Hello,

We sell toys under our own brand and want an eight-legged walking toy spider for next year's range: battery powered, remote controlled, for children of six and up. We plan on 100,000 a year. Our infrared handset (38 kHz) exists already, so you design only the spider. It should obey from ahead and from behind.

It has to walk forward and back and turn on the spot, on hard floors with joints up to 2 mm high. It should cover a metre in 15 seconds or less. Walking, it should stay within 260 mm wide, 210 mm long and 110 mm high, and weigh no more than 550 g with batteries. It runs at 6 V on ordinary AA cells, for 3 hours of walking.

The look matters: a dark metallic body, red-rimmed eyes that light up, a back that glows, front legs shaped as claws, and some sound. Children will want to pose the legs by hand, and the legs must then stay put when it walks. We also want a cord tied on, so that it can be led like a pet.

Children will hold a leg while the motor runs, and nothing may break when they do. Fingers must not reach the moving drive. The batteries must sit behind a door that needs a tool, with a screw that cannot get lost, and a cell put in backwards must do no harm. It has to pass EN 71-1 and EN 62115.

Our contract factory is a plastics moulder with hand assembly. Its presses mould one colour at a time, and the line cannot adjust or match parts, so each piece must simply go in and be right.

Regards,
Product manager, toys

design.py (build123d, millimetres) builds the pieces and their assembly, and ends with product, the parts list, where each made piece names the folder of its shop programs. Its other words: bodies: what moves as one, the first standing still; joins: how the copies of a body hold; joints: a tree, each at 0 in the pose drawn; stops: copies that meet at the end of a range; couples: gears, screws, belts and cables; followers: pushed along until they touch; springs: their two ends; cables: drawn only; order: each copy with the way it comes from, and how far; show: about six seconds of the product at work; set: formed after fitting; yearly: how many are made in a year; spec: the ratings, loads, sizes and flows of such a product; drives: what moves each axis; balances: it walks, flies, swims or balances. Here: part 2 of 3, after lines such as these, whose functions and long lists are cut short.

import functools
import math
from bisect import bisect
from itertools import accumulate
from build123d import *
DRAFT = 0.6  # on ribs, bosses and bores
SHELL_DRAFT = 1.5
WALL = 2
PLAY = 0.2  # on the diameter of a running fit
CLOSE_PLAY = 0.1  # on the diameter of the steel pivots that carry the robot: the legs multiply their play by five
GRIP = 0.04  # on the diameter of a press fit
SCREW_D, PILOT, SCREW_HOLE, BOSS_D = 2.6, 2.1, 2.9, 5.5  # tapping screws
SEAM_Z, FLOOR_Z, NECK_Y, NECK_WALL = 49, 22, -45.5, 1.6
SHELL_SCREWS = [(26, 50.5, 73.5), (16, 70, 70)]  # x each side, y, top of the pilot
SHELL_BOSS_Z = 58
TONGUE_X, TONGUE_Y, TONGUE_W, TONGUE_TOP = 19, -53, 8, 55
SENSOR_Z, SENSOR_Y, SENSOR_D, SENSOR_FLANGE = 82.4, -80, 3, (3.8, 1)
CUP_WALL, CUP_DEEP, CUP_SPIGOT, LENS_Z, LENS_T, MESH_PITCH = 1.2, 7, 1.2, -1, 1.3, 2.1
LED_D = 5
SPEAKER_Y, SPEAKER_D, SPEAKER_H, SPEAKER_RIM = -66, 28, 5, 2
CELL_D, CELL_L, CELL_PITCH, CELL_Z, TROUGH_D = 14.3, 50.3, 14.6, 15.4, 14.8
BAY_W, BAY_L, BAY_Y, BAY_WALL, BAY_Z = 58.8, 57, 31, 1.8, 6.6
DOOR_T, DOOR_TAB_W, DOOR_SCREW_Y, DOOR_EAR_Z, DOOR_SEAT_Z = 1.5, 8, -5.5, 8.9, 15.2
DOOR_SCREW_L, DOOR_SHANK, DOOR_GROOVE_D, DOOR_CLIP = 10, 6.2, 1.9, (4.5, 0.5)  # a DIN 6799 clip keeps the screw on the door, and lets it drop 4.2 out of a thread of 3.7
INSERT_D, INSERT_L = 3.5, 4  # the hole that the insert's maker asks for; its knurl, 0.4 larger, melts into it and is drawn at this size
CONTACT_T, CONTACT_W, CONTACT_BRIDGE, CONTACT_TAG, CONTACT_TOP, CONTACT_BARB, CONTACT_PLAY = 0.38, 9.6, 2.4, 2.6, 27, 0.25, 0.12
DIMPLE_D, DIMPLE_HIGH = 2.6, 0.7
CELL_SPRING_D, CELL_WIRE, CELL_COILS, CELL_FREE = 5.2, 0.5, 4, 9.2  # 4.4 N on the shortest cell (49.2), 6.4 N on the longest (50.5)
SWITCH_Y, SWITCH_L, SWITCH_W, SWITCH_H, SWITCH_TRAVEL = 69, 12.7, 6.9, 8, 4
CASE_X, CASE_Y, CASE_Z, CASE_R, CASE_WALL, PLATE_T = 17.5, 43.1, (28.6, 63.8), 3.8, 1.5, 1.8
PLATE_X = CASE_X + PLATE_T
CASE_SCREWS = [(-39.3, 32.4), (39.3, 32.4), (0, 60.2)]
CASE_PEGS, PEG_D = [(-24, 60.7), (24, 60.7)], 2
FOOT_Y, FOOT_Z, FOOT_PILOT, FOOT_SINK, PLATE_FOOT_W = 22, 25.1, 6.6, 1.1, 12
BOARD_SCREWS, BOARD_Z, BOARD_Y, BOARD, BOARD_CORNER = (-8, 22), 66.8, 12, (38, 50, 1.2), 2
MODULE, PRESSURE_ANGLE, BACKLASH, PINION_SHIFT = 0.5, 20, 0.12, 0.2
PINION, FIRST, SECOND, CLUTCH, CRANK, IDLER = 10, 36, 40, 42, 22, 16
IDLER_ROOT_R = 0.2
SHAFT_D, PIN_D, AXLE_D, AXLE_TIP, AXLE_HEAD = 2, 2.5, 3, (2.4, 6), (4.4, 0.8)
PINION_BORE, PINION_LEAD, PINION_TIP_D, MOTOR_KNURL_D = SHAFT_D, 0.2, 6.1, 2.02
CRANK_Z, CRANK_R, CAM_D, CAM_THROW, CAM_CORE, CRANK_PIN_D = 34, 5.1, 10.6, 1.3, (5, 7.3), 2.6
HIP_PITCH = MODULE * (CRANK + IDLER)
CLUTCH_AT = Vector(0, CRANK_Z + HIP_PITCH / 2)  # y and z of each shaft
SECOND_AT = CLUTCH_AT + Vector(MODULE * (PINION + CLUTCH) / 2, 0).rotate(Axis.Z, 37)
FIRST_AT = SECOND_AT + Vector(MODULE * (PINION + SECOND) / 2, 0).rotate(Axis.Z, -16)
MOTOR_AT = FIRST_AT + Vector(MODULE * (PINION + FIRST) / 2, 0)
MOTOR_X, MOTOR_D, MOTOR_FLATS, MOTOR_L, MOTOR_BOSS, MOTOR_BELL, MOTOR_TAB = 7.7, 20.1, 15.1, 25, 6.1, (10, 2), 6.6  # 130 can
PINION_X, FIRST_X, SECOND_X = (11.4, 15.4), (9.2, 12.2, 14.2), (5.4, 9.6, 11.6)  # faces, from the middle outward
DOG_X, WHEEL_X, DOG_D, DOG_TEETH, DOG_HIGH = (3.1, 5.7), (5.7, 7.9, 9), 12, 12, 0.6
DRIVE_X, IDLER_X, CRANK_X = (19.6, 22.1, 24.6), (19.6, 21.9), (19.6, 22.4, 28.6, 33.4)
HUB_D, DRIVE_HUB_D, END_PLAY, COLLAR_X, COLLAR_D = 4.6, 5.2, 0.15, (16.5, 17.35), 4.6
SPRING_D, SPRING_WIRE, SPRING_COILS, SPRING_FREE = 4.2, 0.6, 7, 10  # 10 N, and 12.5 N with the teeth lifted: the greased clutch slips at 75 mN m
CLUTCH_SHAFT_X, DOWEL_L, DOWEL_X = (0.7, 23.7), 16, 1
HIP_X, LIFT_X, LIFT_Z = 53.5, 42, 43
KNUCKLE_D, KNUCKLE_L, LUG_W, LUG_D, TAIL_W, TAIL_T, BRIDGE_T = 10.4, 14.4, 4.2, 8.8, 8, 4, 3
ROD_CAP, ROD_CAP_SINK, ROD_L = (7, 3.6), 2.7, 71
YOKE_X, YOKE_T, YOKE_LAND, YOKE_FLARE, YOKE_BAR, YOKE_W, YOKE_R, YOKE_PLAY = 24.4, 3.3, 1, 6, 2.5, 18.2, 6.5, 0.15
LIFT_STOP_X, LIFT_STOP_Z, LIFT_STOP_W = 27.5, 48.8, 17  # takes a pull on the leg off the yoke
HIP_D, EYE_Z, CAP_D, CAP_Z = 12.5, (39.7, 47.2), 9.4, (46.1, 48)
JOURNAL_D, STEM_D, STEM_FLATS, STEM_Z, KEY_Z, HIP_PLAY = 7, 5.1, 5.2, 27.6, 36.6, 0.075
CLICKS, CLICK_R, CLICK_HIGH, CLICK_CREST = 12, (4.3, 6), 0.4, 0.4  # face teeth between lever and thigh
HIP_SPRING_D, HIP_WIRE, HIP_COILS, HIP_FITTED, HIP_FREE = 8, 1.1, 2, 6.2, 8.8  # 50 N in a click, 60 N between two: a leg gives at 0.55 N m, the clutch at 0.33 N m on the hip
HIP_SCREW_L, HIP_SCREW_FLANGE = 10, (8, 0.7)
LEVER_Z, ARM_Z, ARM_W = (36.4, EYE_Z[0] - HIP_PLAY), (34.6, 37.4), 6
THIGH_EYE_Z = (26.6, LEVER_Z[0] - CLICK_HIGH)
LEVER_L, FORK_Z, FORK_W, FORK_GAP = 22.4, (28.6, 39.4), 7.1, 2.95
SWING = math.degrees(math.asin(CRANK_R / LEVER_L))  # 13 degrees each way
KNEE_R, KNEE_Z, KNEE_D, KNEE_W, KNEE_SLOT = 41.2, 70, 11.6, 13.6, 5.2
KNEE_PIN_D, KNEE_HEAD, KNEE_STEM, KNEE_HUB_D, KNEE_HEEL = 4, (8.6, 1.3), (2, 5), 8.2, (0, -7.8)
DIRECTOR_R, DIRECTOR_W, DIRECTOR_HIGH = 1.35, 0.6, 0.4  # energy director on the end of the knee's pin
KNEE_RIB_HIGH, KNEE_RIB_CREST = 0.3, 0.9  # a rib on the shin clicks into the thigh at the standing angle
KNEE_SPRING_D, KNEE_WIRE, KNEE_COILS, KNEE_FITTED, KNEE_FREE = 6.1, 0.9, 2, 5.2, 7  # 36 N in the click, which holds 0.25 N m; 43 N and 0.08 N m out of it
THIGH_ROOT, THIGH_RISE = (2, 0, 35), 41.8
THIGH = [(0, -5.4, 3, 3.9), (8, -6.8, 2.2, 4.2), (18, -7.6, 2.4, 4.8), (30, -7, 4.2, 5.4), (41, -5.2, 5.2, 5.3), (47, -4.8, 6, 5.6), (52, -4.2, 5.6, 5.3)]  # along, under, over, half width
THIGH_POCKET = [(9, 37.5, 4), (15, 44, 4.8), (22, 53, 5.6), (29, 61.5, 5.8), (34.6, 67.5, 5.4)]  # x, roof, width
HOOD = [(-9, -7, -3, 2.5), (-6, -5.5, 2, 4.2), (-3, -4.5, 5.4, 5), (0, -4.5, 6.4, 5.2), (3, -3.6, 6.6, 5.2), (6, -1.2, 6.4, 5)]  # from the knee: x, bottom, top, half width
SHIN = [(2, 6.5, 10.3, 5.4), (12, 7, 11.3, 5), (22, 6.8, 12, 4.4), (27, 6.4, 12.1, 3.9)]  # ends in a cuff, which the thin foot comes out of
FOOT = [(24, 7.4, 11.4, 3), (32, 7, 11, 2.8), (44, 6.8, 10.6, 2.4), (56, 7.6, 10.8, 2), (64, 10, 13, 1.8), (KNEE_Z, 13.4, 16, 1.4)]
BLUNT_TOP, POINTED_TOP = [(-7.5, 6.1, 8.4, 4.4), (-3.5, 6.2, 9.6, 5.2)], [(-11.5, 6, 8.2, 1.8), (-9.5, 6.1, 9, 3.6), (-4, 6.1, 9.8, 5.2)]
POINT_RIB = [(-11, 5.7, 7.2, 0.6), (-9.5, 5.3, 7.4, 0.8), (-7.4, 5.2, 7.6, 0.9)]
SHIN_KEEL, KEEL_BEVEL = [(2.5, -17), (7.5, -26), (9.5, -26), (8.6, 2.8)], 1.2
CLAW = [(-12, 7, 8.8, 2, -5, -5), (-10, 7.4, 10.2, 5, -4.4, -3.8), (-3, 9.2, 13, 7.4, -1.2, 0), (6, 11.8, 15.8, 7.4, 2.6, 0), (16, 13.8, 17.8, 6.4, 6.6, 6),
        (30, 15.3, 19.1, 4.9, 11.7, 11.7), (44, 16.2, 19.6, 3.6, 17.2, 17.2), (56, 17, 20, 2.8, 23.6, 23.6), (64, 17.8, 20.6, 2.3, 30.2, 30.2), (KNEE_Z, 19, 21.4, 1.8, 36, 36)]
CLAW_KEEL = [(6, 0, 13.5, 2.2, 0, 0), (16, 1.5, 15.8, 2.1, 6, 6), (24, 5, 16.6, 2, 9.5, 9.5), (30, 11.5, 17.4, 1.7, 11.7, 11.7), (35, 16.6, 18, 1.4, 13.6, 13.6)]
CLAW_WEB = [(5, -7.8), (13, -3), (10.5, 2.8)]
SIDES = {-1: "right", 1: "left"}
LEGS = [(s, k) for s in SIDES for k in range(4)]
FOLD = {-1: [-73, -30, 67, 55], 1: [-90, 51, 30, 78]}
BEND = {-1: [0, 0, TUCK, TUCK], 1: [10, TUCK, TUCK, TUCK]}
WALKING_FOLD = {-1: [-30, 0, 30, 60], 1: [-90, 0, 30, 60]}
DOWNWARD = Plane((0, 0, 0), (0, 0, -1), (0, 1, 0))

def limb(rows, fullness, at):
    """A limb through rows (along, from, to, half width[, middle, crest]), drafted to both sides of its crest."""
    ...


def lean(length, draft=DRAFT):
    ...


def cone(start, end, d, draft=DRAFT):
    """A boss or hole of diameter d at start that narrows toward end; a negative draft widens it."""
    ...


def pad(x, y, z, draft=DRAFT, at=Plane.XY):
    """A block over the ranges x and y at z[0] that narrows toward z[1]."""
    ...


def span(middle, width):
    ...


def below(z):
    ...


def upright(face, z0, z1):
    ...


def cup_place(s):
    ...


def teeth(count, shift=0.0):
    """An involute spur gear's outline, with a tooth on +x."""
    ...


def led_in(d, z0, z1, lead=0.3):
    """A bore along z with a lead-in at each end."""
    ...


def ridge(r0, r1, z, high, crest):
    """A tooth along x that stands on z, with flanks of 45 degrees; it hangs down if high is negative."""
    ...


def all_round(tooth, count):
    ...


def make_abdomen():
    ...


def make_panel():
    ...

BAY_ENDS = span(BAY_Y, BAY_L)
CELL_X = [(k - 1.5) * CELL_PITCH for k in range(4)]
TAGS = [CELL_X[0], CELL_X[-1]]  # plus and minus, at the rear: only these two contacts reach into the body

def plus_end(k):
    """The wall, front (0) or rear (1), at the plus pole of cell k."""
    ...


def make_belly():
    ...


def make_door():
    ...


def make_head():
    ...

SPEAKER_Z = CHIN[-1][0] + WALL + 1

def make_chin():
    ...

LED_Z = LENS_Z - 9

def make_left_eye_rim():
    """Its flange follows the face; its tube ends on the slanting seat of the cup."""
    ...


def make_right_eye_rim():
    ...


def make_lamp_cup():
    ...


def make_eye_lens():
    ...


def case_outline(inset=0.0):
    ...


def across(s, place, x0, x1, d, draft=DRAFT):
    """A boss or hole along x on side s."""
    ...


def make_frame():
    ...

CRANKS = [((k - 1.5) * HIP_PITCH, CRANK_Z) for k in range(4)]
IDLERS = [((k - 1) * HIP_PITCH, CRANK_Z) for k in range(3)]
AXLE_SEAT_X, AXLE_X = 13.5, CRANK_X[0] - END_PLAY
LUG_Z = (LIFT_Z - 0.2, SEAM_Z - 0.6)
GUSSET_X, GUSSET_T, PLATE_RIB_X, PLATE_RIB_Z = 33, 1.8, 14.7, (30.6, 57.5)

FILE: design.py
def make_side_plate():
    can = (-MOTOR_AT.X, MOTOR_AT.Y)  # the other side's motor ends on this plate
    with BuildPart() as plate:
        with BuildSketch(Plane.YZ.offset(CASE_X)):
            add(Plane.YZ.to_local_coords(case_outline()))
            with Locations(*((y, FLOOR_Z + WALL) for y in (-HIP_PITCH, HIP_PITCH))):
                Rectangle(PLATE_FOOT_W, 6, align=(Align.CENTER, Align.MIN))  # feet
            with Locations((0, BOARD_Z)):
                Rectangle(8, 4, align=(Align.CENTER, Align.MAX))  # under the board's edge
        extrude(amount=PLATE_T)
        for y in (-HIP_PITCH, HIP_PITCH):  # lugs of the lift rod; the core forms their undersides through a window
            blade = pad(span(y, LUG_W + 0.3), (LIFT_Z - 6, LUG_Z[1] + 1), (PLATE_X, LIFT_X + LUG_D), at=Plane.YZ)
            corners = [(PLATE_X, LUG_Z[0] + 0.3), (LIFT_X, LUG_Z[0]), (LIFT_X, LIFT_Z + LUG_D / 2 - 0.2), (GUSSET_X + 2, LUG_Z[1] - 0.2), (PLATE_X, LUG_Z[1])]
            arm = Solid.extrude(Face(Wire.make_polygon([(x, y - LUG_W, z) for x, z in corners])), (0, 2 * LUG_W, 0))
            add((arm + cone((LIFT_X, y - LUG_W, LIFT_Z), (LIFT_X, y + LUG_W, LIFT_Z), LUG_D, 0)) & blade)
            web = Face(Wire.make_polygon([(x, y - LUG_W, z) for x, z in ((PLATE_X, LIFT_Z + 1), (GUSSET_X, LIFT_Z + 1), (GUSSET_X, LUG_Z[1] - 0.6), (PLATE_X, CASE_Z[1]))]))
            add(Solid.extrude(web, (0, 2 * LUG_W, 0)) & pad(span(y, GUSSET_T), (LIFT_Z, CASE_Z[1] + 1), (PLATE_X, LIFT_X), at=Plane.YZ))  # gusset
            add(pad(span(y, LIFT_STOP_W), (LIFT_STOP_Z, LIFT_STOP_Z + PLATE_T), (PLATE_X, LIFT_STOP_X), at=Plane.YZ))  # stops the tails of two knuckles
            add(pad(span(y, LUG_W + 0.3), (LUG_Z[1] - 1, LIFT_STOP_Z + 1), (PLATE_X, LIFT_STOP_X), at=Plane.YZ))
            add([pad(span(y + s * (LUG_W / 2 + 1.1), 1.5), PLATE_RIB_Z, (CASE_X, PLATE_RIB_X), at=Plane.YZ) for s in SIDES])  # ribs beside the window
            add(pad(span(y, LUG_W + 0.3), (LIFT_Z - LUG_D / 2 - 0.3, LUG_Z[0] + 0.3), (CASE_X, PLATE_X), 0, Plane.YZ), mode=Mode.SUBTRACT)
            add(cone((LIFT_X, y - LUG_W, LIFT_Z), (LIFT_X, y + LUG_W, LIFT_Z), PIN_D + CLOSE_PLAY, 0), mode=Mode.SUBTRACT)
        for place in CRANKS + IDLERS:
            add([across(1, place, CASE_X, AXLE_SEAT_X, BOSS_D, SHELL_DRAFT), across(1, place, PLATE_X, AXLE_X, BOSS_D, 0)])
            add(on_side(1, place, 0) * led_in(AXLE_TIP[0] - GRIP, AXLE_SEAT_X, AXLE_X, 0.1), mode=Mode.SUBTRACT)
        for place, end in ((FIRST_AT, FIRST_X[-1]), (SECOND_AT, SECOND_X[-1])):
            add(across(1, place, CASE_X, end + END_PLAY, HUB_D))
            add(across(1, place, end, DOWEL_X + DOWEL_L + 0.4, SHAFT_D + 0.1, 0), mode=Mode.SUBTRACT)
        add([across(1, place, CASE_X, CASE_X - 2.5, PEG_D, 3) for place in CASE_PEGS])
        add([across(1, place, CASE_X, PLATE_X, SCREW_HOLE, 0) for place in CASE_SCREWS], mode=Mode.SUBTRACT)
        add(across(1, CLUTCH_AT, CASE_X, PLATE_X, PIN_D + PLAY, 0), mode=Mode.SUBTRACT)
        add([pad(span(can[0] + s * 6.3, 0.8), span(can[1], 5), (CASE_X, MOTOR_L - MOTOR_X), 45, Plane.YZ) for s in SIDES])  # crush ribs take up the can's tolerance
        add(across(1, can, CASE_X, PLATE_X, MOTOR_BELL[0] + PLAY, 0), mode=Mode.SUBTRACT)
        add([across(1, (can[0], can[1] + up), CASE_X, PLATE_X, 3.4, 0) for up in (-MOTOR_TAB, MOTOR_TAB)], mode=Mode.SUBTRACT)
    return plate.part


# ======== Gears and shafts: each gear stands on its inner face, with z outward


def from_inner(faces):
    return [x - faces[0] for x in faces]


def make_pinion():
    with BuildPart() as pinion:
        extrude(teeth(PINION, PINION_SHIFT), from_inner(PINION_X)[1], (0, 0, 1))
        add(led_in(PINION_BORE, *from_inner(PINION_X), PINION_LEAD), mode=Mode.SUBTRACT)
    return pinion.part


def compound_gear(count, faces):
    _, step, top = from_inner(faces)
    with BuildPart() as gear:
        add(upright(teeth(PINION, PINION_SHIFT), 0, step))
        add(upright(teeth(count, -PINION_SHIFT), step, top))
        add(led_in(SHAFT_D + PLAY, 0, top, 0.1), mode=Mode.SUBTRACT)
    return gear.part


def make_first_gear():
    return compound_gear(FIRST, FIRST_X)


def make_second_gear():
    return compound_gear(SECOND, SECOND_X)


def dog_teeth(z, grow):
    return all_round(ridge(DOG_D / 2 - 2 - grow, DOG_D / 2 - 0.2 + grow, z, DOG_HIGH + grow, 0.3), DOG_TEETH)


def make_dog():
    high = from_inner(DOG_X)[1]
    with BuildPart() as dog:
        add(cone((0, 0, high), (0, 0, 0), DOG_D))
        add(dog_teeth(high, 0))
        add(led_in(SHAFT_D - GRIP, 0, high, 0.1), mode=Mode.SUBTRACT)
    return dog.part


def make_clutch_wheel():
    _, face, hub = from_inner(WHEEL_X)
    with BuildPart() as wheel:
        add(upright(teeth(CLUTCH, -PINION_SHIFT), 0, face))
        add(cone((0, 0, face), (0, 0, hub), HUB_D + 0.1))  # seat of the spring
        add(dog_teeth(0, 0.04), mode=Mode.SUBTRACT)
        add(led_in(PIN_D + PLAY, 0, hub, 0.1), mode=Mode.SUBTRACT)
    return wheel.part


def make_drive_gear():
    _, face, top = from_inner(DRIVE_X)
    with BuildPart() as gear:
        add(upright(teeth(CRANK), 0, face))
        add(cone((0, 0, face), (0, 0, top), DRIVE_HUB_D))
        add(led_in(PIN_D - GRIP, 0, top, 0.2) & below(CLUTCH_SHAFT_X[1] - DRIVE_X[0]), mode=Mode.SUBTRACT)  # blind: it stops on the shaft's end
    return gear.part


def make_idler():
    with BuildPart() as idler:
        add(upright(teeth(IDLER), *from_inner(IDLER_X)))
        fillet(idler.edges().filter_by(Axis.Z).sort_by_distance((0, 0, 0))[:2 * IDLER], IDLER_ROOT_R)  # roots of the teeth
        add(led_in(AXLE_D + PLAY, *from_inner(IDLER_X), 0.2), mode=Mode.SUBTRACT)
    return idler.part


CRANK_HUB_X = CRANK_X[2] - AXLE_HEAD[1] - 0.25


def make_crank():
    _, face, cam, tip = from_inner(CRANK_X)
    hub = CRANK_HUB_X - CRANK_X[0]
    with BuildPart() as crank:
        add(upright(teeth(CRANK), 0, face))
        add(cone((CAM_THROW, 0, face), (CAM_THROW, 0, cam), CAM_D))  # lifts the foot
        add(cone((CRANK_R, 0, cam), (CRANK_R, 0, tip), CRANK_PIN_D + 0.05))  # swings the leg
        chamfer(crank.edges().group_by(Axis.Z)[-1], 0.3)
        add(cone((0, 0, cam), (0, 0, face), CAM_CORE[1]) & pad((-0.5, CAM_D), span(0, CAM_D), (cam, face)), mode=Mode.SUBTRACT)  # cores out the thick side
        add(cone((0, 0, hub), (0, 0, face), CAM_CORE[0], -DRAFT))
        add(cone((0, 0, hub), (0, 0, cam), CAM_CORE[0] + 0.2, 0), mode=Mode.SUBTRACT)  # room for the axle's head
        add(led_in(AXLE_D + CLOSE_PLAY, 0, hub, 0.15), mode=Mode.SUBTRACT)
    return crank.part


def turned(*corners):
    """A round piece through corners (radius, z), from one end to the other."""
    with BuildPart() as part:
        with BuildSketch(Plane.XZ):
            Polygon((0, corners[0][1]), *corners, (0, corners[-1][1]), align=None)
        revolve(axis=Axis.Z)
    return part.part


def stepped(z, *steps, edge=0.2):
    """The corners of a pin that starts at z and rises in steps (diameter, up to z), with both ends chamfered."""
    corners = []
    for d, top in steps:
        corners, z = [*corners, (d / 2, z), (d / 2, top)], top
    (r0, z0), *middle, (r1, z1) = corners
    return [(r0 - edge, z0), (r0, z0 + edge), *middle, (r1, z1 - edge), (r1 - edge, z1)]


def axle(hub_x):
    """Its shoulder, at z = 0, stops on the side plate, which leaves the wheel its end play."""
    journal = hub_x + END_PLAY - AXLE_X
    return stepped(-AXLE_TIP[1], (AXLE_TIP[0], 0), (AXLE_D, journal), (AXLE_HEAD[0], journal + AXLE_HEAD[1]))


CRANK_AXLE, IDLER_AXLE, LIFT_ROD = axle(CRANK_HUB_X), axle(IDLER_X[1]), stepped(-ROD_L, (PIN_D, 0))
# The dog stops on the step; the collar takes the spring's thrust and keeps the shaft in the case
CLUTCH_SHAFT = stepped(CLUTCH_SHAFT_X[0], (SHAFT_D, DOG_X[1]), (PIN_D, COLLAR_X[0]), (COLLAR_D, COLLAR_X[1]), (PIN_D, CLUTCH_SHAFT_X[1]))


def make_crank_axle():
    return turned(*CRANK_AXLE)


def make_idler_axle():
    return turned(*IDLER_AXLE)


def make_clutch_shaft():
    return turned(*CLUTCH_SHAFT)


def make_lift_rod():
    return turned(*LIFT_ROD)


def coil(d, wire, length):
    with BuildPart() as spring:
        with BuildSketch():
            Circle(d / 2)
            Circle(d / 2 - wire, mode=Mode.SUBTRACT)
        extrude(amount=length)
    return spring.part


def make_clutch_spring():
    return coil(SPRING_D, SPRING_WIRE, COLLAR_X[0] - WHEEL_X[-1])


def make_hip_spring():
    """Like the knee's spring, it is drawn at its length between two clicks."""
    return coil(HIP_SPRING_D, HIP_WIRE, HIP_FITTED)


def make_knee_spring():
    return coil(KNEE_SPRING_D, KNEE_WIRE, KNEE_FITTED)


# ======== Hips and legs

LIFT_AT = Vector(LIFT_X - HIP_X, 0, LIFT_Z)


def behind_yoke():
    """All that lies inward of the yoke's drafted face."""
    return pad((YOKE_X - HIP_X - 30, YOKE_X + YOKE_T - HIP_X), span(0, YOKE_W + 8), (LIFT_Z, 20))


def make_knuckle():
    yoke, top = YOKE_X - HIP_X, LIFT_Z + BRIDGE_T
    high, face = CAM_D + YOKE_PLAY, yoke + YOKE_T
    wide, middle = high + 2 * CAM_THROW + PLAY, CRANK_Z - YOKE_PLAY / 2  # the upper bar rests on the eccentric
    with BuildPart() as knuckle:
        add(cone(LIFT_AT - (0, KNUCKLE_L / 2, 0), LIFT_AT + (0, KNUCKLE_L / 2, 0), KNUCKLE_D, 0))
        fillet(knuckle.edges().filter_by(GeomType.CIRCLE), 0.6)
        for z in EYE_Z:
            add(cone((0, 0, LIFT_Z), (0, 0, z), HIP_D))
        fillet(knuckle.edges().filter_by(GeomType.CIRCLE).filter_by_position(Axis.Z, EYE_Z[1] - 0.1, EYE_Z[1] + 0.1), 0.5)
        for z in (EYE_Z[0] + 0.3, top):
            add(pad((LIFT_AT.X, -3), span(0, TAIL_W + 0.6), (LIFT_Z, z)))
        add(pad((-8.3, -5), span(0, 5.4), (LIFT_Z - 6, top - 1.8)), mode=Mode.SUBTRACT)  # cored from below
        add(pad((yoke, LIFT_AT.X), span(0, TAIL_W), (LIFT_Z, LIFT_Z + TAIL_T)))
        # Yoke round the eccentric. It bears on a land, and flares so that it can rock; side by side, the yokes shut off the gears
        with BuildSketch(Plane.YZ.offset(face)) as ring:
            with Locations((0, middle)):
                RectangleRounded(YOKE_W, high + 2 * YOKE_BAR, YOKE_R)
            with Locations((0, LIFT_Z)):
                Rectangle(TAIL_W, 6)
        add(extrude(ring.sketch, -YOKE_T, taper=DRAFT, mode=Mode.PRIVATE) & behind_yoke())
        with BuildSketch(Plane.YZ.offset(face - YOKE_LAND)) as slot, Locations((0, middle)):
            SlotOverall(wide, high)
        extrude(slot.sketch, YOKE_LAND, mode=Mode.SUBTRACT)
        extrude(slot.sketch, YOKE_LAND - YOKE_T, taper=-YOKE_FLARE, mode=Mode.SUBTRACT)
        add(cone((0, 0, CAP_Z[0]), (0, 0, EYE_Z[0]), JOURNAL_D + PLAY), mode=Mode.SUBTRACT)
        add(cone((0, 0, CAP_Z[0] - HIP_PLAY), (0, 0, EYE_Z[1]), CAP_D + 0.7, -5), mode=Mode.SUBTRACT)
        add(cone(LIFT_AT - (0, KNUCKLE_L, 0), LIFT_AT + (0, KNUCKLE_L, 0), PIN_D + CLOSE_PLAY, 0), mode=Mode.SUBTRACT)
        for s in SIDES:
            add(cone(LIFT_AT + (0, s * (KNUCKLE_L / 2 - ROD_CAP_SINK), 0), LIFT_AT + (0, s * KNUCKLE_L, 0), ROD_CAP[0] + 0.5, -1), mode=Mode.SUBTRACT)
    return knuckle.part


ROD_CAP_Y = 1.5 * HIP_PITCH + KNUCKLE_L / 2 - ROD_CAP_SINK + END_PLAY


def make_rod_cap():
    with BuildPart() as cap:
        add(cone((0, 0, 0), (0, 0, ROD_CAP[1]), ROD_CAP[0]))
        fillet(cap.edges().group_by(Axis.Z)[-1], 0.5)
        add(cone((0, 0, 0), (0, 0, ROD_L / 2 - ROD_CAP_Y), PIN_D - GRIP, 0), mode=Mode.SUBTRACT)
    return cap.part


def make_rod_spacer():
    with BuildPart() as spacer:
        for s in SIDES:
            add(cone((0, 0, 0), (0, 0, s * LUG_W / 2), LUG_D))
        add(led_in(PIN_D + PLAY, -LUG_W / 2, LUG_W / 2), mode=Mode.SUBTRACT)
    return spacer.part


def flats(across, z0, z1):
    return pad(span(0, across), span(0, across), (z0, z1), 0)


def make_spindle():
    lead = KEY_Z + 0.8
    with BuildPart() as spindle:
        add(cone((0, 0, CAP_Z[0]), (0, 0, CAP_Z[1]), CAP_D))
        fillet(spindle.edges().group_by(Axis.Z)[-1], 0.7)
        add(cone((0, 0, CAP_Z[0]), (0, 0, LEVER_Z[1]), JOURNAL_D))
        # Four flats with a lead-in stand in the lever before the spring goes on, and keep the spindle from turning with its screw
        add((cone((0, 0, LEVER_Z[1]), (0, 0, lead), JOURNAL_D - 0.2, 0) + cone((0, 0, lead), (0, 0, KEY_Z), JOURNAL_D - 0.2, 40)) & flats(STEM_FLATS, KEY_Z, LEVER_Z[1]))
        add(cone((0, 0, KEY_Z), (0, 0, STEM_Z), STEM_D))
        chamfer(spindle.edges().group_by(Axis.Z)[0], 0.3)
        add(cone((0, 0, STEM_Z), (0, 0, CAP_Z[0] - 0.5), PILOT + 0.1, 0.5), mode=Mode.SUBTRACT)
    return spindle.part


def thigh_room():
    """What the thigh's eye needs under the lever's hub."""
    return cone((0, 0, LEVER_Z[0]), (0, 0, ARM_Z[0] - 1), HIP_D + 0.4, -DRAFT)


def make_lever():
    nip, half = -LEVER_L, FORK_GAP / 2
    cheek = [(nip + 3.1, half + 0.65), (nip + 1.4, half + 0.65), (nip + 0.25, half), (nip - 0.25, half), (nip - 0.9, half + 0.5), (nip - 0.9, FORK_W / 2), (nip + 4.2, FORK_W / 2), (nip + 4.6, FORK_W / 2 - 0.4)]
    arm = [(nip + 4, ARM_Z[0]), (-4.5, ARM_Z[0]), (-4.5, LEVER_Z[1]), (-6.6, LEVER_Z[1]), (-9.6, ARM_Z[1]), (nip + 4, ARM_Z[1])]  # dips under the knuckle's barrel
    with BuildPart() as lever:
        with BuildSketch(Plane.XZ):
            Polygon(*arm, align=None)
        extrude(amount=ARM_W, both=True)
        add(pad((nip, 0), span(0, ARM_W), (ARM_Z[0], LEVER_Z[1])), mode=Mode.INTERSECT)
        add(thigh_room(), mode=Mode.SUBTRACT)
        for z in FORK_Z:  # fork for the crank's pin
            with BuildSketch(Plane.XY.offset(ARM_Z[0])):
                Polygon(*cheek[::-1], *((x, -y) for x, y in cheek), align=None)
            extrude(amount=z - ARM_Z[0], dir=(0, 0, 1), taper=0.5)
        add(cone((0, 0, LEVER_Z[0]), (0, 0, LEVER_Z[1]), HIP_D - 0.2))
        add(all_round(ridge(*CLICK_R, LEVER_Z[0], -CLICK_HIGH, CLICK_CREST), CLICKS))
        add(cone((0, 0, LEVER_Z[0]), (0, 0, LEVER_Z[1]), JOURNAL_D, 0) & flats(STEM_FLATS + 0.1, *LEVER_Z), mode=Mode.SUBTRACT)
    return lever.part


KNEE = Vector(KNEE_R, 0, KNEE_Z)
SLOT_R = KNEE_HUB_D / 2 + 0.3
HIP_SEAT_Z = STEM_Z + HIP_FITTED
KNEE_SEAT_Y, KNEE_CAP_Y = KNEE_W / 2 - 1, KNEE_W / 2 - 0.95  # undersides of the pin's head and of its cap
HUB_Y = KNEE_SLOT / 2 - KNEE_RIB_HIGH


def thigh_pocket():
    """Cores the thigh from below."""
    rings = [[(x, s * (width / 2 + lean(roof - z)), z) for s, z in ((-1, 20), (1, 20), (1, roof), (-1, roof))] for x, roof, width in THIGH_POCKET]
    ends = pad((THIGH_POCKET[0][0] + 0.01, THIGH_POCKET[-1][0] - 0.01), span(0, 20), (20, KNEE_Z))
    return Solid.make_loft([Wire.make_polygon(ring) for ring in rings], True) & ends


def knee_slot():
    """Room for the shin's hub, open below and outward."""
    with BuildSketch(Plane.XZ) as room, Locations((KNEE_R - SLOT_R, KNEE_Z + SLOT_R)):
        RectangleRounded(30, KNEE_Z, SLOT_R, align=(Align.MIN, Align.MAX))
    return Solid.extrude(room.sketch.face().translate((0, -KNEE_W, 0)), (0, 2 * KNEE_W, 0)) & pad((KNEE_R - SLOT_R + 0.05, KNEE_R + 12), span(0, KNEE_SLOT), (KNEE_Z + SLOT_R + 1, 20), -0.5)


def knee_groove():
    """The knee's click: an upright groove in one cheek, which leans as the slot does."""
    deep = KNEE_RIB_HIGH + 0.02
    corners = [(-1, deep + 0.1, 0.1), (1, deep + 0.1, 0.1), (1, 0, -deep), (-1, 0, -deep)]
    rings = [[(KNEE_R + s * (KNEE_RIB_CREST / 2 + wider + lean(down, 0.5)), y - KNEE_SLOT / 2 - lean(down + 1, 0.5), KNEE_Z + SLOT_R - down) for s, wider, y in corners] for down in (0, KNEE_D)]
    return Solid.make_loft([Wire.make_polygon(ring) for ring in rings], True)


def click_grooves():
    return all_round(ridge(CLICK_R[0] - 0.2, CLICK_R[1] + 0.3, THIGH_EYE_Z[1], -CLICK_HIGH - 0.03, CLICK_CREST), CLICKS)


def on_knee(s, y):
    """On the knee's axis at y to side s, with z outward."""
    return Plane(KNEE + (0, s * y, 0), (1, 0, 0), (0, s, 0)).location


def make_thigh():
    rise = Plane(THIGH_ROOT, Vector(1, 0).rotate(Axis.Y, -THIGH_RISE), (0, -1, 0))
    with BuildPart() as thigh:
        for s in SIDES:
            add(cone(KNEE, KNEE + (0, s * KNEE_W / 2, 0), KNEE_D, 1))
        fillet(thigh.edges().filter_by(GeomType.CIRCLE).filter_by(lambda edge: abs(edge.arc_center.Y) > 1), 0.6)
        add(limb(THIGH, 2.5, rise))
        add(limb(HOOD, 2.6, Plane(KNEE, (1, 0, 0), (0, -1, 0))))
        add(cone((0, 0, THIGH_EYE_Z[0]), (0, 0, THIGH_EYE_Z[1]), HIP_D - 0.2, 0))
        add(cone((0, 0, THIGH_EYE_Z[1]), (0, 0, SEAM_Z + 5), HIP_D + 0.6, -DRAFT), mode=Mode.SUBTRACT)  # clears the lever and the knuckle
        add(click_grooves(), mode=Mode.SUBTRACT)
        add(led_in(STEM_D + 0.15, HIP_SEAT_Z - 1, THIGH_EYE_Z[1]), mode=Mode.SUBTRACT)
        add(cone((0, 0, HIP_SEAT_Z), (0, 0, THIGH_EYE_Z[0]), HIP_SPRING_D + 0.2, -DRAFT), mode=Mode.SUBTRACT)  # seat of the spring
        add([thigh_pocket(), knee_slot(), knee_groove()], mode=Mode.SUBTRACT)
        for s, d in ((-1, KNEE_PIN_D + PLAY), (1, KNEE_SPRING_D + 0.3)):  # the spring passes through the other cheek
            add(on_knee(s, KNEE_SEAT_Y) * cone((0, 0, 0), (0, 0, 2), KNEE_HEAD[0] + 0.1, -15), mode=Mode.SUBTRACT)
            add(on_knee(s, KNEE_SEAT_Y) * cone((0, 0, 0), (0, 0, -KNEE_SEAT_Y), d, 0.5), mode=Mode.SUBTRACT)
    return thigh.part


def knee_disc():
    disc = cone((0, 0, 0), (0, 0, KNEE_HEAD[1]), KNEE_HEAD[0])
    return disc.fillet(0.6, disc.edges().group_by(Axis.Z)[-1])


def make_knee_pin():
    length = KNEE_SEAT_Y + KNEE_CAP_Y
    with BuildPart() as pin:
        add(knee_disc())
        add(cone((0, 0, 0), (0, 0, -length), KNEE_PIN_D + 0.1, 0.5))
        chamfer(pin.edges().group_by(Axis.Z)[0], 0.2)
        add(cone((0, 0, -length), (0, 0, -0.6), KNEE_STEM[0], 0.5), mode=Mode.SUBTRACT)
    return pin.part


def knee_pin_blank():
    """The pin as moulded. Its energy director melts flat as the cap is welded on."""
    end = -KNEE_SEAT_Y - KNEE_CAP_Y
    with BuildPart() as blank:
        add(make_knee_pin())
        with BuildSketch(Plane.XZ):
            Polygon(*((r, end) for r in span(DIRECTOR_R, DIRECTOR_W)[::-1]), (DIRECTOR_R, end - DIRECTOR_HIGH), align=None)
        revolve(axis=Axis.Z)
    return blank.part


def make_knee_cap():
    """It seats the knee's spring. Its stem centres it in the pin, and it is welded ultrasonically to the pin's end."""
    with BuildPart() as cap:
        add(knee_disc())
        add(cone((0, 0, 0), (0, 0, -KNEE_STEM[1]), KNEE_STEM[0], 0.5))
        chamfer(cap.edges().group_by(Axis.Z)[0], 0.3)
    return cap.part


def lower_leg(lofts, web, facets=()):
    """A shin or claw about its knee: the hub with its rib and the spring's seat, a web with a heel that stops on the thigh, and the lofted blade."""
    with BuildPart() as leg:
        with BuildSketch(Plane.XZ):
            Circle(KNEE_HUB_D / 2)
            Polygon((0, web[-1][1]), KNEE_HEEL, *web, align=None)
        extrude(amount=HUB_Y, both=True)
        if facets:
            add(facets, mode=Mode.SUBTRACT)
        add(lofts)
        add(Plane((0, -HUB_Y, 0), (0, 0, 1), (0, -1, 0)) * ridge(*span(0, KNEE_HUB_D - 0.3), 0, KNEE_RIB_HIGH, KNEE_RIB_CREST))
        add(cone((0, -KNEE_SLOT, 0), (0, KNEE_SLOT, 0), KNEE_PIN_D + PLAY, 0), mode=Mode.SUBTRACT)
        add(cone((0, KNEE_CAP_Y - KNEE_FITTED, 0), (0, HUB_Y, 0), KNEE_SPRING_D + 0.15, -DRAFT), mode=Mode.SUBTRACT)
    return leg.part


def blade(rows, fullness=2.2):
    return limb([(depth, -outer, -inner, *rest) for depth, inner, outer, *rest in rows], fullness, DOWNWARD)


def keel_facet(s):
    """Thins the keel on side s, from a crease toward its inner corner."""
    top, corner, bottom = (Vector(x, s * y, z) for (x, z), y in zip((KNEE_HEEL, *SHIN_KEEL[:2]), (HUB_Y, HUB_Y - KEEL_BEVEL, HUB_Y)))
    return Solid.extrude(Face(Wire.make_polygon([top, corner + (corner - (top + bottom) / 2) / 2, bottom])), (0, s * HUB_Y, 0))


def shin_with(*lofts):
    return lower_leg([*lofts, blade(FOOT)], SHIN_KEEL, [keel_facet(s) for s in SIDES])


def make_blunt_shin():
    return shin_with(blade(BLUNT_TOP + SHIN))


def make_pointed_shin():
    return shin_with(blade(POINTED_TOP + SHIN), blade(POINT_RIB))


def make_claw():
    return lower_leg([blade(CLAW), blade(CLAW_KEEL, 3)], CLAW_WEB)


# ======== Contacts and board


CONTACT_HALF = FLOOR_Z - CELL_Z  # its upper edge stops on the bay's roof
CONTACT_FACE = CONTACT_PLAY / 2 + CONTACT_T  # from the wall
CELL_FITTED = BAY_L - 2 * CONTACT_FACE - DIMPLE_HIGH - CELL_L
DOUBLE_POLES, SINGLE_POLE = span(0, CELL_PITCH), (0,)


def contact_flat(poles):
    """Corners of a contact: a barbed plate for each pole, with a bridge under two and a solder tag over one."""
    half, barb, low = CONTACT_W / 2, CONTACT_HALF - 2, CONTACT_BRIDGE - CONTACT_HALF
    edge = [(half, barb - 0.6), (half + CONTACT_BARB, barb - 0.6), (half + CONTACT_BARB, barb), (half, barb + 1), (half, CONTACT_HALF)]
    x = poles[-1]
    inward = [*((x - u, v) for u, v in edge[::-1]), (x - half, low)] if x else [(CONTACT_TAG / 2, CONTACT_HALF), (CONTACT_TAG / 2, CONTACT_TOP - CELL_Z)]
    right = [(x + half, -CONTACT_HALF), *((x + u, v) for u, v in edge), *inward]
    return [*right, *((-u, v) for u, v in right[::-1])]


def contact(poles):
    """Flat on z = 0, y up the wall. A dimple at each pole meets the cell's pip, or centres the spring."""
    dimple = lambda x, z: cone((x, 0, z), (x, 0, z + DIMPLE_HIGH), DIMPLE_D + 2 * DIMPLE_HIGH, 45)
    with BuildPart() as part:
        with BuildSketch():
            Polygon(*contact_flat(poles), align=None)
        extrude(amount=CONTACT_T, dir=(0, 0, 1))
        add([dimple(x, CONTACT_T) for x in poles])
        add([dimple(x, 0) for x in poles], mode=Mode.SUBTRACT)
    return part.part


def make_double_contact():
    return contact(DOUBLE_POLES)


def make_single_contact():
    return contact(SINGLE_POLE)


def make_cell_spring():
    return coil(CELL_SPRING_D, CELL_WIRE, CELL_FITTED)


def make_board():
    with BuildPart() as board:
        with BuildSketch():
            RectangleRounded(*BOARD[:2], BOARD_CORNER)
            with Locations(*((0, y - BOARD_Y) for y in BOARD_SCREWS)):
                Circle(1.35, mode=Mode.SUBTRACT)
        extrude(amount=BOARD[2])
    return board.part


# ======== Bought parts


def make_screw(length):
    r = SCREW_D / 2
    return turned((0.25, -length), (r, 2.08 - length), (r, 0), (2.45, 0), (2.45, 1.25), (1.65, 2.16))


def make_hip_screw():
    r, (flange, thick) = SCREW_D / 2, HIP_SCREW_FLANGE
    return turned((0.25, -HIP_SCREW_L), (r, 2.08 - HIP_SCREW_L), (r, 0), (flange / 2, 0), (flange / 2, thick), (2.45, thick), (2.45, 1.4), (1.65, 2.3))


def make_door_screw():
    groove = [(r, z - DOOR_SHANK) for r, z in ((1.25, 0), (DOOR_GROOVE_D / 2, 0), (DOOR_GROOVE_D / 2, DOOR_CLIP[1] + 0.04), (1.25, DOOR_CLIP[1] + 0.04))]
    return turned((0.95, -DOOR_SCREW_L), (1.25, 0.3 - DOOR_SCREW_L), *groove, (1.25, 0), (2.5, 0), (2.5, 0.94), (1.45, 2.1))


def make_door_clip():
    with BuildPart() as clip:
        with BuildSketch():
            Circle(DOOR_CLIP[0] / 2)
            Circle(DOOR_GROOVE_D / 2, mode=Mode.SUBTRACT)
            Rectangle(DOOR_CLIP[0], 1.8, align=(Align.MIN, Align.CENTER), mode=Mode.SUBTRACT)
        extrude(amount=DOOR_CLIP[1])
    return clip.part


def make_insert():
    with BuildPart() as insert:
        with BuildSketch():
            Circle(INSERT_D / 2)
            Circle(1.25, mode=Mode.SUBTRACT)
        extrude(amount=-INSERT_L)
    return insert.part


def make_dowel():
    r = SHAFT_D / 2
    return turned((r - 0.2, 0), (r, 0.2), (r, DOWEL_L - 0.2), (r - 0.2, DOWEL_L))


def make_cell():
    r = CELL_D / 2
    return turned((r - 0.4, 0), (r, 0.5), (r, CELL_L - 1.7), (r - 0.4, CELL_L - 1.2), (2.55, CELL_L - 1.2), (2.55, CELL_L))


def make_led():
    with BuildPart() as led:
        add(cone((0, 0, 0), (0, 0, 8.6), LED_D, 0))
        fillet(led.edges().group_by(Axis.Z)[-1], 2.35)
        add(cone((0, 0, 0), (0, 0, 1), LED_D + 0.8, 0))
        add(pad(span(0, 3), span(0, 0.5), (0, -4), 0))  # leads
    return led.part


def make_receiver():
    flange, thick = SENSOR_FLANGE
    with BuildPart() as receiver:
        add(cone((0, 0, 0), (0, 0, 4.2), SENSOR_D, 0))
        fillet(receiver.edges().group_by(Axis.Z)[-1], 1.35)
        add(cone((0, 0, 0), (0, 0, -thick), flange, 0))
        add(pad(span(0, 1.8), span(0, 0.5), (-thick, -4), 0))  # leads
    return receiver.part


def make_motor():
    with BuildPart() as motor:
        for top, length, less in ((0, MOTOR_L - 5, 0), (5 - MOTOR_L, 5, 1)):  # can and end cap
            with BuildSketch(Plane.XY.offset(top)):
                Circle((MOTOR_D - less) / 2)
                Rectangle(2 * MOTOR_D, MOTOR_FLATS - less, mode=Mode.INTERSECT)
            extrude(amount=-length)
        fillet(motor.faces().sort_by(Axis.Z)[-1].edges(), 0.9)
        add(cone((0, 0, 0), (0, 0, 1.6), MOTOR_BOSS, 0))
        add(cone((0, 0, -MOTOR_L), (0, 0, -MOTOR_L - MOTOR_BELL[1]), MOTOR_BELL[0], 0))
        add([pad(span(x, 0.4), span(0, 2), (-MOTOR_L, -MOTOR_L - 3), 0) for x in (-MOTOR_TAB, MOTOR_TAB)])
        add(cone((0, 0, -2.6), (0, 0, 2), SHAFT_D + 0.04, 0), mode=Mode.SUBTRACT)
    return motor.part


def make_motor_shaft():
    """Its end is knurled for the pinion."""
    r, knurl = SHAFT_D / 2, MOTOR_KNURL_D / 2
    return turned((r, -2.5), (r, 3.3), (knurl, 3.5), (knurl, 8.8), (r - 0.2, 9))

def make_speaker():
    r = SPEAKER_D / 2
    with BuildPart() as speaker:
        add(turned((6.75, -SPEAKER_H), (6.75, -3.1), (11.4, -3.1), (11.7, -1.1), (r, -1.1), (r, 0)))
        add(turned((4.9, -1.75), (r - SPEAKER_RIM, -0.4), (r - SPEAKER_RIM, 0)), mode=Mode.SUBTRACT)
        add(pad(span(0, 5), span(-8.9, 3.6), (-3.1, -3.7), 0))  # terminals
    return speaker.part


def make_switch():
    with BuildPart() as switch:
        add(pad(span(0, SWITCH_L), span(0, SWITCH_W), (0, SWITCH_H), 0))
        add(pad(span(0, 4.2 + SWITCH_TRAVEL), span(0, 3.2), (SWITCH_H - 1, SWITCH_H), 0), mode=Mode.SUBTRACT)
        add([pad(span(x, 1.2), span(0, 0.4), (0, -3.2), 0) for x in (-4.7, 0, 4.7)])
    return switch.part


def make_switch_lever():
    with BuildPart() as lever:
        add(pad(span(-SWITCH_TRAVEL / 2, 4), span(0, 3), (SWITCH_H - 0.95, SWITCH_H + 4), 0))
    return lever.part


# ======== Places


def on_side(s, place, x, turn=0.0):
    """On the shaft at place (y, z) of side s, at x from the middle, with z outward."""
    y, z = tuple(place)[:2]
    return Rot(0, 0, 90 - 90 * s) * Plane((x, y, z), (0, 1, 0), (1, 0, 0)).location * Rot(0, 0, turn)


def in_mesh(at, count, turn, other_at, other_count):
    """The turn of the other gear that puts its gaps on this one's teeth."""
    line = math.degrees(math.atan2(other_at.Y - at.Y, other_at.X - at.X))
    return line + 180 + 180 / other_count - (turn - line) * count / other_count


SECOND_TURN = in_mesh(CLUTCH_AT, CLUTCH, 0, SECOND_AT, PINION)
FIRST_TURN = in_mesh(SECOND_AT, SECOND, SECOND_TURN, FIRST_AT, PINION)
PINION_TURN = in_mesh(FIRST_AT, FIRST, FIRST_TURN, MOTOR_AT, PINION)


def hip_y(k):
    return (k - 1.5) * HIP_PITCH


def pin_way(s, k):
    """+1 where the crank's pin stands toward the tail. Neighbours, and legs that face each other, are opposed."""
    return -s * (-1) ** k


def crank_place(s, k, x):
    return on_side(s, (s * hip_y(k), CRANK_Z), x, 90 - 90 * s * pin_way(s, k))


def hip_place(s, k, fold=0.0):
    return Pos(s * HIP_X, hip_y(k), 0) * Rot(0, 0, 90 - s * (90 - fold))


def lever_place(s, k):
    return hip_place(s, k, -SWING * pin_way(s, k))


def hip_click(s, k):
    """How far the spring has raised the thigh: its eye is drawn on the crests of the lever's teeth."""
    return 0 if FOLD[s][k] % (360 / CLICKS) else CLICK_HIGH


def knee_click(s, k):
    """How far the spring has pushed the shin aside, into the groove."""
    return 0 if BEND[s][k] else KNEE_RIB_HIGH


def thigh_place(s, k):
    return hip_place(s, k, FOLD[s][k] - SWING * pin_way(s, k)) * Pos(0, 0, hip_click(s, k))


def knee_place(s, k):
    return thigh_place(s, k) * Pos(KNEE - (0, knee_click(s, k), 0)) * Rot(0, -BEND[s][k], 0)


def on_wall(x, end, off):
    """Level with the cells and off the bay's front (0) or rear (1) wall, with z into the bay."""
    way = 1 - 2 * end
    return Plane((x, BAY_ENDS[end] + way * off, CELL_Z), (-way, 0, 0), (0, way, 0)).location


def upward(x, y, z):
    """A screw that is driven from below."""
    return Pos(x, y, z) * Rot(180, 0, 0)


def along_y(x, y, z, way):
    return Plane((x, y, z), (1, 0, 0), (0, way, 0)).location


if __name__ == "__main__":
    cup, lens, led = make_lamp_cup(), make_eye_lens(), make_led()
    plate, motor, motor_shaft, pinion, dowel = make_side_plate(), make_motor(), make_motor_shaft(), make_pinion(), make_dowel()
    first, second, dog, wheel, drive = make_first_gear(), make_second_gear(), make_dog(), make_clutch_wheel(), make_drive_gear()
    clutch_shaft, spring, idler, crank = make_clutch_shaft(), make_clutch_spring(), make_idler(), make_crank()
    crank_axle, idler_axle, rod, rod_cap, spacer = make_crank_axle(), make_idler_axle(), make_lift_rod(), make_rod_cap(), make_rod_spacer()
    knuckle, spindle, lever, hip_spring, thigh, knee_pin = make_knuckle(), make_spindle(), make_lever(), make_hip_spring(), make_thigh(), make_knee_pin()
    claw, blunt, pointed, knee_spring, knee_cap = make_claw(), make_blunt_shin(), make_pointed_shin(), make_knee_spring(), make_knee_cap()
    double, single, cell_spring, cell = make_double_contact(), make_single_contact(), make_cell_spring(), make_cell()
    screw, hip_screw, neck_screw = make_screw(8), make_hip_screw(), make_screw(16)
    switch_place = upward(0, SWITCH_Y, FLOOR_Z + WALL + SWITCH_H)
    assembly = Compound(children=[
        Location() * make_belly(),  # Belly-1
        Location() * make_abdomen(),  # Abdomen shell-1
        Location() * make_panel(),  # Back panel-1
        Location() * make_head(),  # Head shell-1
        Location() * make_chin(),  # Chin-1
        Location() * make_door(),  # Battery door-1
        Location() * make_right_eye_rim(),  # Right eye rim-1
        Location() * make_left_eye_rim(),  # Left eye rim-1
        *[cup_place(s) * cup for s in SIDES],  # Lamp cup
        *[cup_place(s) * Pos(0, 0, LENS_Z) * lens for s in SIDES],  # Eye lens
        *[cup_place(s) * Pos(0, 0, LED_Z) * led for s in SIDES],  # Eye LED
        along_y(0, SENSOR_Y, SENSOR_Z, -1) * make_receiver(),  # Infrared receiver-1
        upward(0, SPEAKER_Y, SPEAKER_Z) * make_speaker(),  # Speaker-1
        Location() * make_frame(),  # Gear frame-1
        *[Rot(0, 0, 90 - 90 * s) * plate for s in SIDES],  # Side plate
        *[on_side(s, MOTOR_AT, MOTOR_X, 90) * motor for s in SIDES],  # Motor
        *[on_side(s, MOTOR_AT, MOTOR_X) * motor_shaft for s in SIDES],  # Motor shaft
        *[on_side(s, MOTOR_AT, PINION_X[0], PINION_TURN) * pinion for s in SIDES],  # Motor pinion
        *[on_side(s, FIRST_AT, FIRST_X[0], FIRST_TURN) * first for s in SIDES],  # First gear
        *[on_side(s, SECOND_AT, SECOND_X[0], SECOND_TURN) * second for s in SIDES],  # Second gear
        *[on_side(s, place, DOWEL_X) * dowel for s in SIDES for place in (FIRST_AT, SECOND_AT)],  # Gear shaft
        *[on_side(s, CLUTCH_AT, 0) * clutch_shaft for s in SIDES],  # Clutch shaft
        *[on_side(s, CLUTCH_AT, DOG_X[0]) * dog for s in SIDES],  # Clutch dog
        *[on_side(s, CLUTCH_AT, WHEEL_X[0]) * wheel for s in SIDES],  # Clutch wheel
        *[on_side(s, CLUTCH_AT, WHEEL_X[-1]) * spring for s in SIDES],  # Clutch spring
        *[on_side(s, CLUTCH_AT, DRIVE_X[0], -90) * drive for s in SIDES],  # Drive gear
        *[on_side(s, (s * y, z), IDLER_X[0], 180 / IDLER) * idler for s in SIDES for y, z in IDLERS],  # Idler
        *[on_side(s, (s * y, z), AXLE_X) * idler_axle for s in SIDES for y, z in IDLERS],  # Idler axle
        *[crank_place(s, k, CRANK_X[0]) * crank for s, k in LEGS],  # Crank
        *[crank_place(s, k, AXLE_X) * crank_axle for s, k in LEGS],  # Crank axle
        *[along_y(s * LIFT_X, ROD_L / 2, LIFT_Z, 1) * rod for s in SIDES],  # Lift rod
        *[along_y(s * LIFT_X, way * ROD_CAP_Y, LIFT_Z, way) * rod_cap for s in SIDES for way in (-1, 1)],  # Rod cap
        *[along_y(s * LIFT_X, 0, LIFT_Z, 1) * spacer for s in SIDES],  # Rod spacer
        *[hip_place(s, k) * knuckle for s, k in LEGS],  # Hip knuckle
        *[lever_place(s, k) * spindle for s, k in LEGS],  # Hip spindle
        *[lever_place(s, k) * lever for s, k in LEGS],  # Hip lever
        *[lever_place(s, k) * Pos(0, 0, STEM_Z) * hip_spring for s, k in LEGS],  # Hip spring
        *[lever_place(s, k) * upward(0, 0, STEM_Z) * hip_screw for s, k in LEGS],  # Hip screw
        *[thigh_place(s, k) * thigh for s, k in LEGS],  # Thigh
        *[thigh_place(s, k) * on_knee(-1, KNEE_SEAT_Y) * knee_pin for s, k in LEGS],  # Knee pin
        *[thigh_place(s, k) * on_knee(1, KNEE_CAP_Y - KNEE_FITTED) * knee_spring for s, k in LEGS],  # Knee spring
        *[thigh_place(s, k) * on_knee(1, KNEE_CAP_Y) * knee_cap for s, k in LEGS],  # Knee cap
        *[knee_place(s, 0) * claw for s in SIDES],  # Claw
        *[knee_place(s, k) * blunt for s in SIDES for k in (1, 3)],  # Blunt shin
        *[knee_place(s, 2) * pointed for s in SIDES],  # Pointed shin
        *[on_wall(x, end, CONTACT_PLAY / 2) * double for x, end in ((-CELL_PITCH, 0), (CELL_PITCH, 0), (0, 1))],  # Double contact
        *[on_wall(x, 1, CONTACT_PLAY / 2) * single for x in TAGS],  # Single contact
        *[on_wall(x, 1 - plus_end(k), CONTACT_FACE) * cell_spring for k, x in enumerate(CELL_X)],  # Cell spring
        *[on_wall(x, 1 - plus_end(k), CONTACT_FACE + CELL_FITTED) * cell for k, x in enumerate(CELL_X)],  # Cell
        switch_place * make_switch(),  # Switch-1
        switch_place * make_switch_lever(),  # Switch lever-1
        Pos(0, BOARD_Y, BOARD_Z) * make_board(),  # Main board-1
        *[on_side(s, place, PLATE_X) * screw for s in SIDES for place in CASE_SCREWS],  # Screw
        *[upward(0, s * FOOT_Y, FLOOR_Z + FOOT_SINK) * screw for s in SIDES],  # Screw
        *[Pos(0, y, BOARD_Z + BOARD[2]) * screw for y in BOARD_SCREWS],  # Screw
        *[upward(s * x, y, SHELL_BOSS_Z - WALL) * screw for s in SIDES for x, y, _ in SHELL_SCREWS],  # Screw
        *[upward(s * TONGUE_X, TONGUE_Y, SEAM_Z - 2 * WALL) * neck_screw for s in SIDES],  # Neck screw
        upward(0, DOOR_SCREW_Y, DOOR_EAR_Z) * make_door_screw(),  # Door screw-1
        Pos(0, DOOR_SCREW_Y, DOOR_EAR_Z + DOOR_SHANK - DOOR_CLIP[1]) * Rot(0, 0, 90) * make_door_clip(),  # Door clip-1
        upward(0, DOOR_SCREW_Y, DOOR_SEAT_Z) * make_insert(),  # Door insert-1
    ])


# ======== Product


def leg(s, k):
    return f"{SIDES[s]} {k + 1}"


def copy(name, s, k=0, each=1):
    """The name of copy k of a piece that each side has so many of."""
    return f"{name}-{(s > 0) * each + k + 1}"


def of_leg(name, s, k):
    return copy(name, s, k, 4)


def shin(s, k):
    return [copy("Claw", s), copy("Blunt shin", s, 0, 2), copy("Pointed shin", s), copy("Blunt shin", s, 1, 2)][k]


def hinge(name, on, place, **more):
    """A body of that name on a hinge about the z axis of place."""
    return {"name": name, "type": "hinge", "on": on, "moves": name, "at": tuple(place.position), "axis": tuple(place.z_axis.direction), **more}


def clicking(name, on, place, ends, slide, **more):
    """A hinge that is set by hand: a spring slides it along its axis into each click."""
    return hinge(name, on, place, **more) | {"type": "turn-slide", "range": {"turn": ends, "slide": sorted(slide)}}


def seated(name, fixed, moving, place, length):
    return {"copy": name, "from": [fixed, tuple(place.position)], "to": [moving, tuple((place * Pos(0, 0, length)).position)]}


def stroke_about(middle, half):
    """The range of a hinge that a crank rocks, with its play."""
    return [round(middle + way * (half + 0.7), 1) for way in (-1, 1)]


def put(copies, way, travel):
    return {"put": [copies] if isinstance(copies, str) else copies, "from": tuple(way), "travel": travel}


def group(name, first, *steps):
    return {"group": name, "steps": [{"put": [first] if isinstance(first, str) else first}, *steps]}


def numbers(name, first, last):
    return [f"{name}-{n}" for n in range(first, last + 1)]


UP, DOWN, FRONT, REAR = (0, 0, 1), (0, 0, -1), (0, -1, 0), (0, 1, 0)
FOLD_RANGE = {-1: [(-83, 2), (-68, 40.5), (20.5, 68), (-2, 96)], 1: [(-115.5, 22.5), (-41.5, 58), (-31.5, 41.5), (54, 115.5)]}  # until a leg meets the body or a neighbour where that stands
KNEE_RANGE = [(-23, 14), (-27.5, 1.5), (-27.5, 1), (-27.5, 1.5)]  # from the heel's stop to the hood's
SPREAD = {f"{leg(s, k)} fold.turn": WALKING_FOLD[s][k] - FOLD[s][k] for s, k in LEGS}
STAND = {f"{leg(s, k)} knee.turn": -BEND[s][k] for s, k in LEGS if BEND[s][k]}

bodies, joints, couples, followers, springs, joins, stops, drives = {"body": ["Belly-1"]}, [], [], [], [], [], [], []
drive_steps, head_steps = [], []
for s, side in SIDES.items():
    out = (s, 0, 0)
    train = [("motor", MOTOR_AT, ["Motor pinion", "Motor shaft"]), ("first gear", FIRST_AT, ["First gear"]), ("second gear", SECOND_AT, ["Second gear"]),
             ("clutch", CLUTCH_AT, ["Clutch wheel", "Clutch dog", "Clutch shaft", "Clutch spring", "Drive gear"])]
    for name, place, pieces in train:
        bodies[f"{side} {name}"] = [copy(piece, s) for piece in pieces]
        joints.append(hinge(f"{side} {name}", "body", on_side(s, place, SECOND_X[1])))
    for (name, _, pieces), (driven, _, wheels), count in zip(train, train[1:], (FIRST, SECOND, CLUTCH)):
        couples.append({"follows": f"{side} {name}", "drive": f"{side} {driven}", "ratio": -count / PINION, "between": [copy(pieces[0], s), copy(wheels[0], s)]})
    couples.append({"follows": f"{side} clutch", "drive": f"{leg(s, 1)} idler", "ratio": -IDLER / CRANK, "between": [copy("Drive gear", s), copy("Idler", s, 1, 3)]})
    for k, (y, z) in enumerate(IDLERS):
        name, wheel = f"{leg(s, k)} idler", copy("Idler", s, k, 3)
        bodies[name] = [wheel]
        joints.append(hinge(name, "body", on_side(s, (s * y, z), sum(IDLER_X) / 2)))
        near, far = (1, 0) if k == 0 else (k, k + 1)
        couples.append({"follows": name, "drive": f"{leg(s, near)} crank", "ratio": -CRANK / IDLER, "between": [wheel, of_leg("Crank", s, near)]})
        couples.append({"follows": f"{leg(s, far)} crank", "drive": name, "ratio": -IDLER / CRANK, "between": [of_leg("Crank", s, far), wheel]})
        joins.append([copy("Idler axle", s, k, 3), copy("Side plate", s), "press"])
    # 0.7 mN m x 60.5 x 0.7 efficiency; the clutch sets the peak; 10000 rpm / 60.5, which walks at 0.1 m/s
    drives.append({"joint": f"{leg(s, 1)} crank", "by": [copy("Motor", s), copy("Motor shaft", s)], "rated": 0.03, "peak": 0.075, "speed": 990})
    joins += [[copy(a, s), copy(b, s), how] for a, b, how in (("Motor pinion", "Motor shaft", "press"), ("Clutch dog", "Clutch shaft", "press"), ("Drive gear", "Clutch shaft", "press"),
              ("Eye lens", "Lamp cup", "glue"), ("Eye LED", "Lamp cup", "glue"))]
    # The gear shafts are only pushed in, and the side plate's blind holes keep them; every other pressed pin is knurled
    joins += [[copy("Gear shaft", s, i, 2), "Gear frame-1", "press"] for i in (0, 1)] + [[copy("Rod cap", s, i, 2), copy("Lift rod", s), "press"] for i in (0, 1)]
    rim = f"{side.title()} eye rim-1"
    joins += [[copy("Lamp cup", s), rim, "glue"], [rim, "Head shell-1", "glue"]]
    drive_steps += [group(f"{side} motor", [copy("Motor", s), copy("Motor shaft", s)], put(copy("Motor pinion", s), out, 8)), put(f"@{side} motor", (-s, 0, 0), 40)]
    look = cup_place(s).z_axis.direction
    head_steps += [group(f"{side} eye", copy("Lamp cup", s), put(copy("Eye lens", s), look, 6), put(copy("Eye LED", s), -look, 12), put(rim, FRONT, 10)), put(f"@{side} eye", FRONT, 30)]
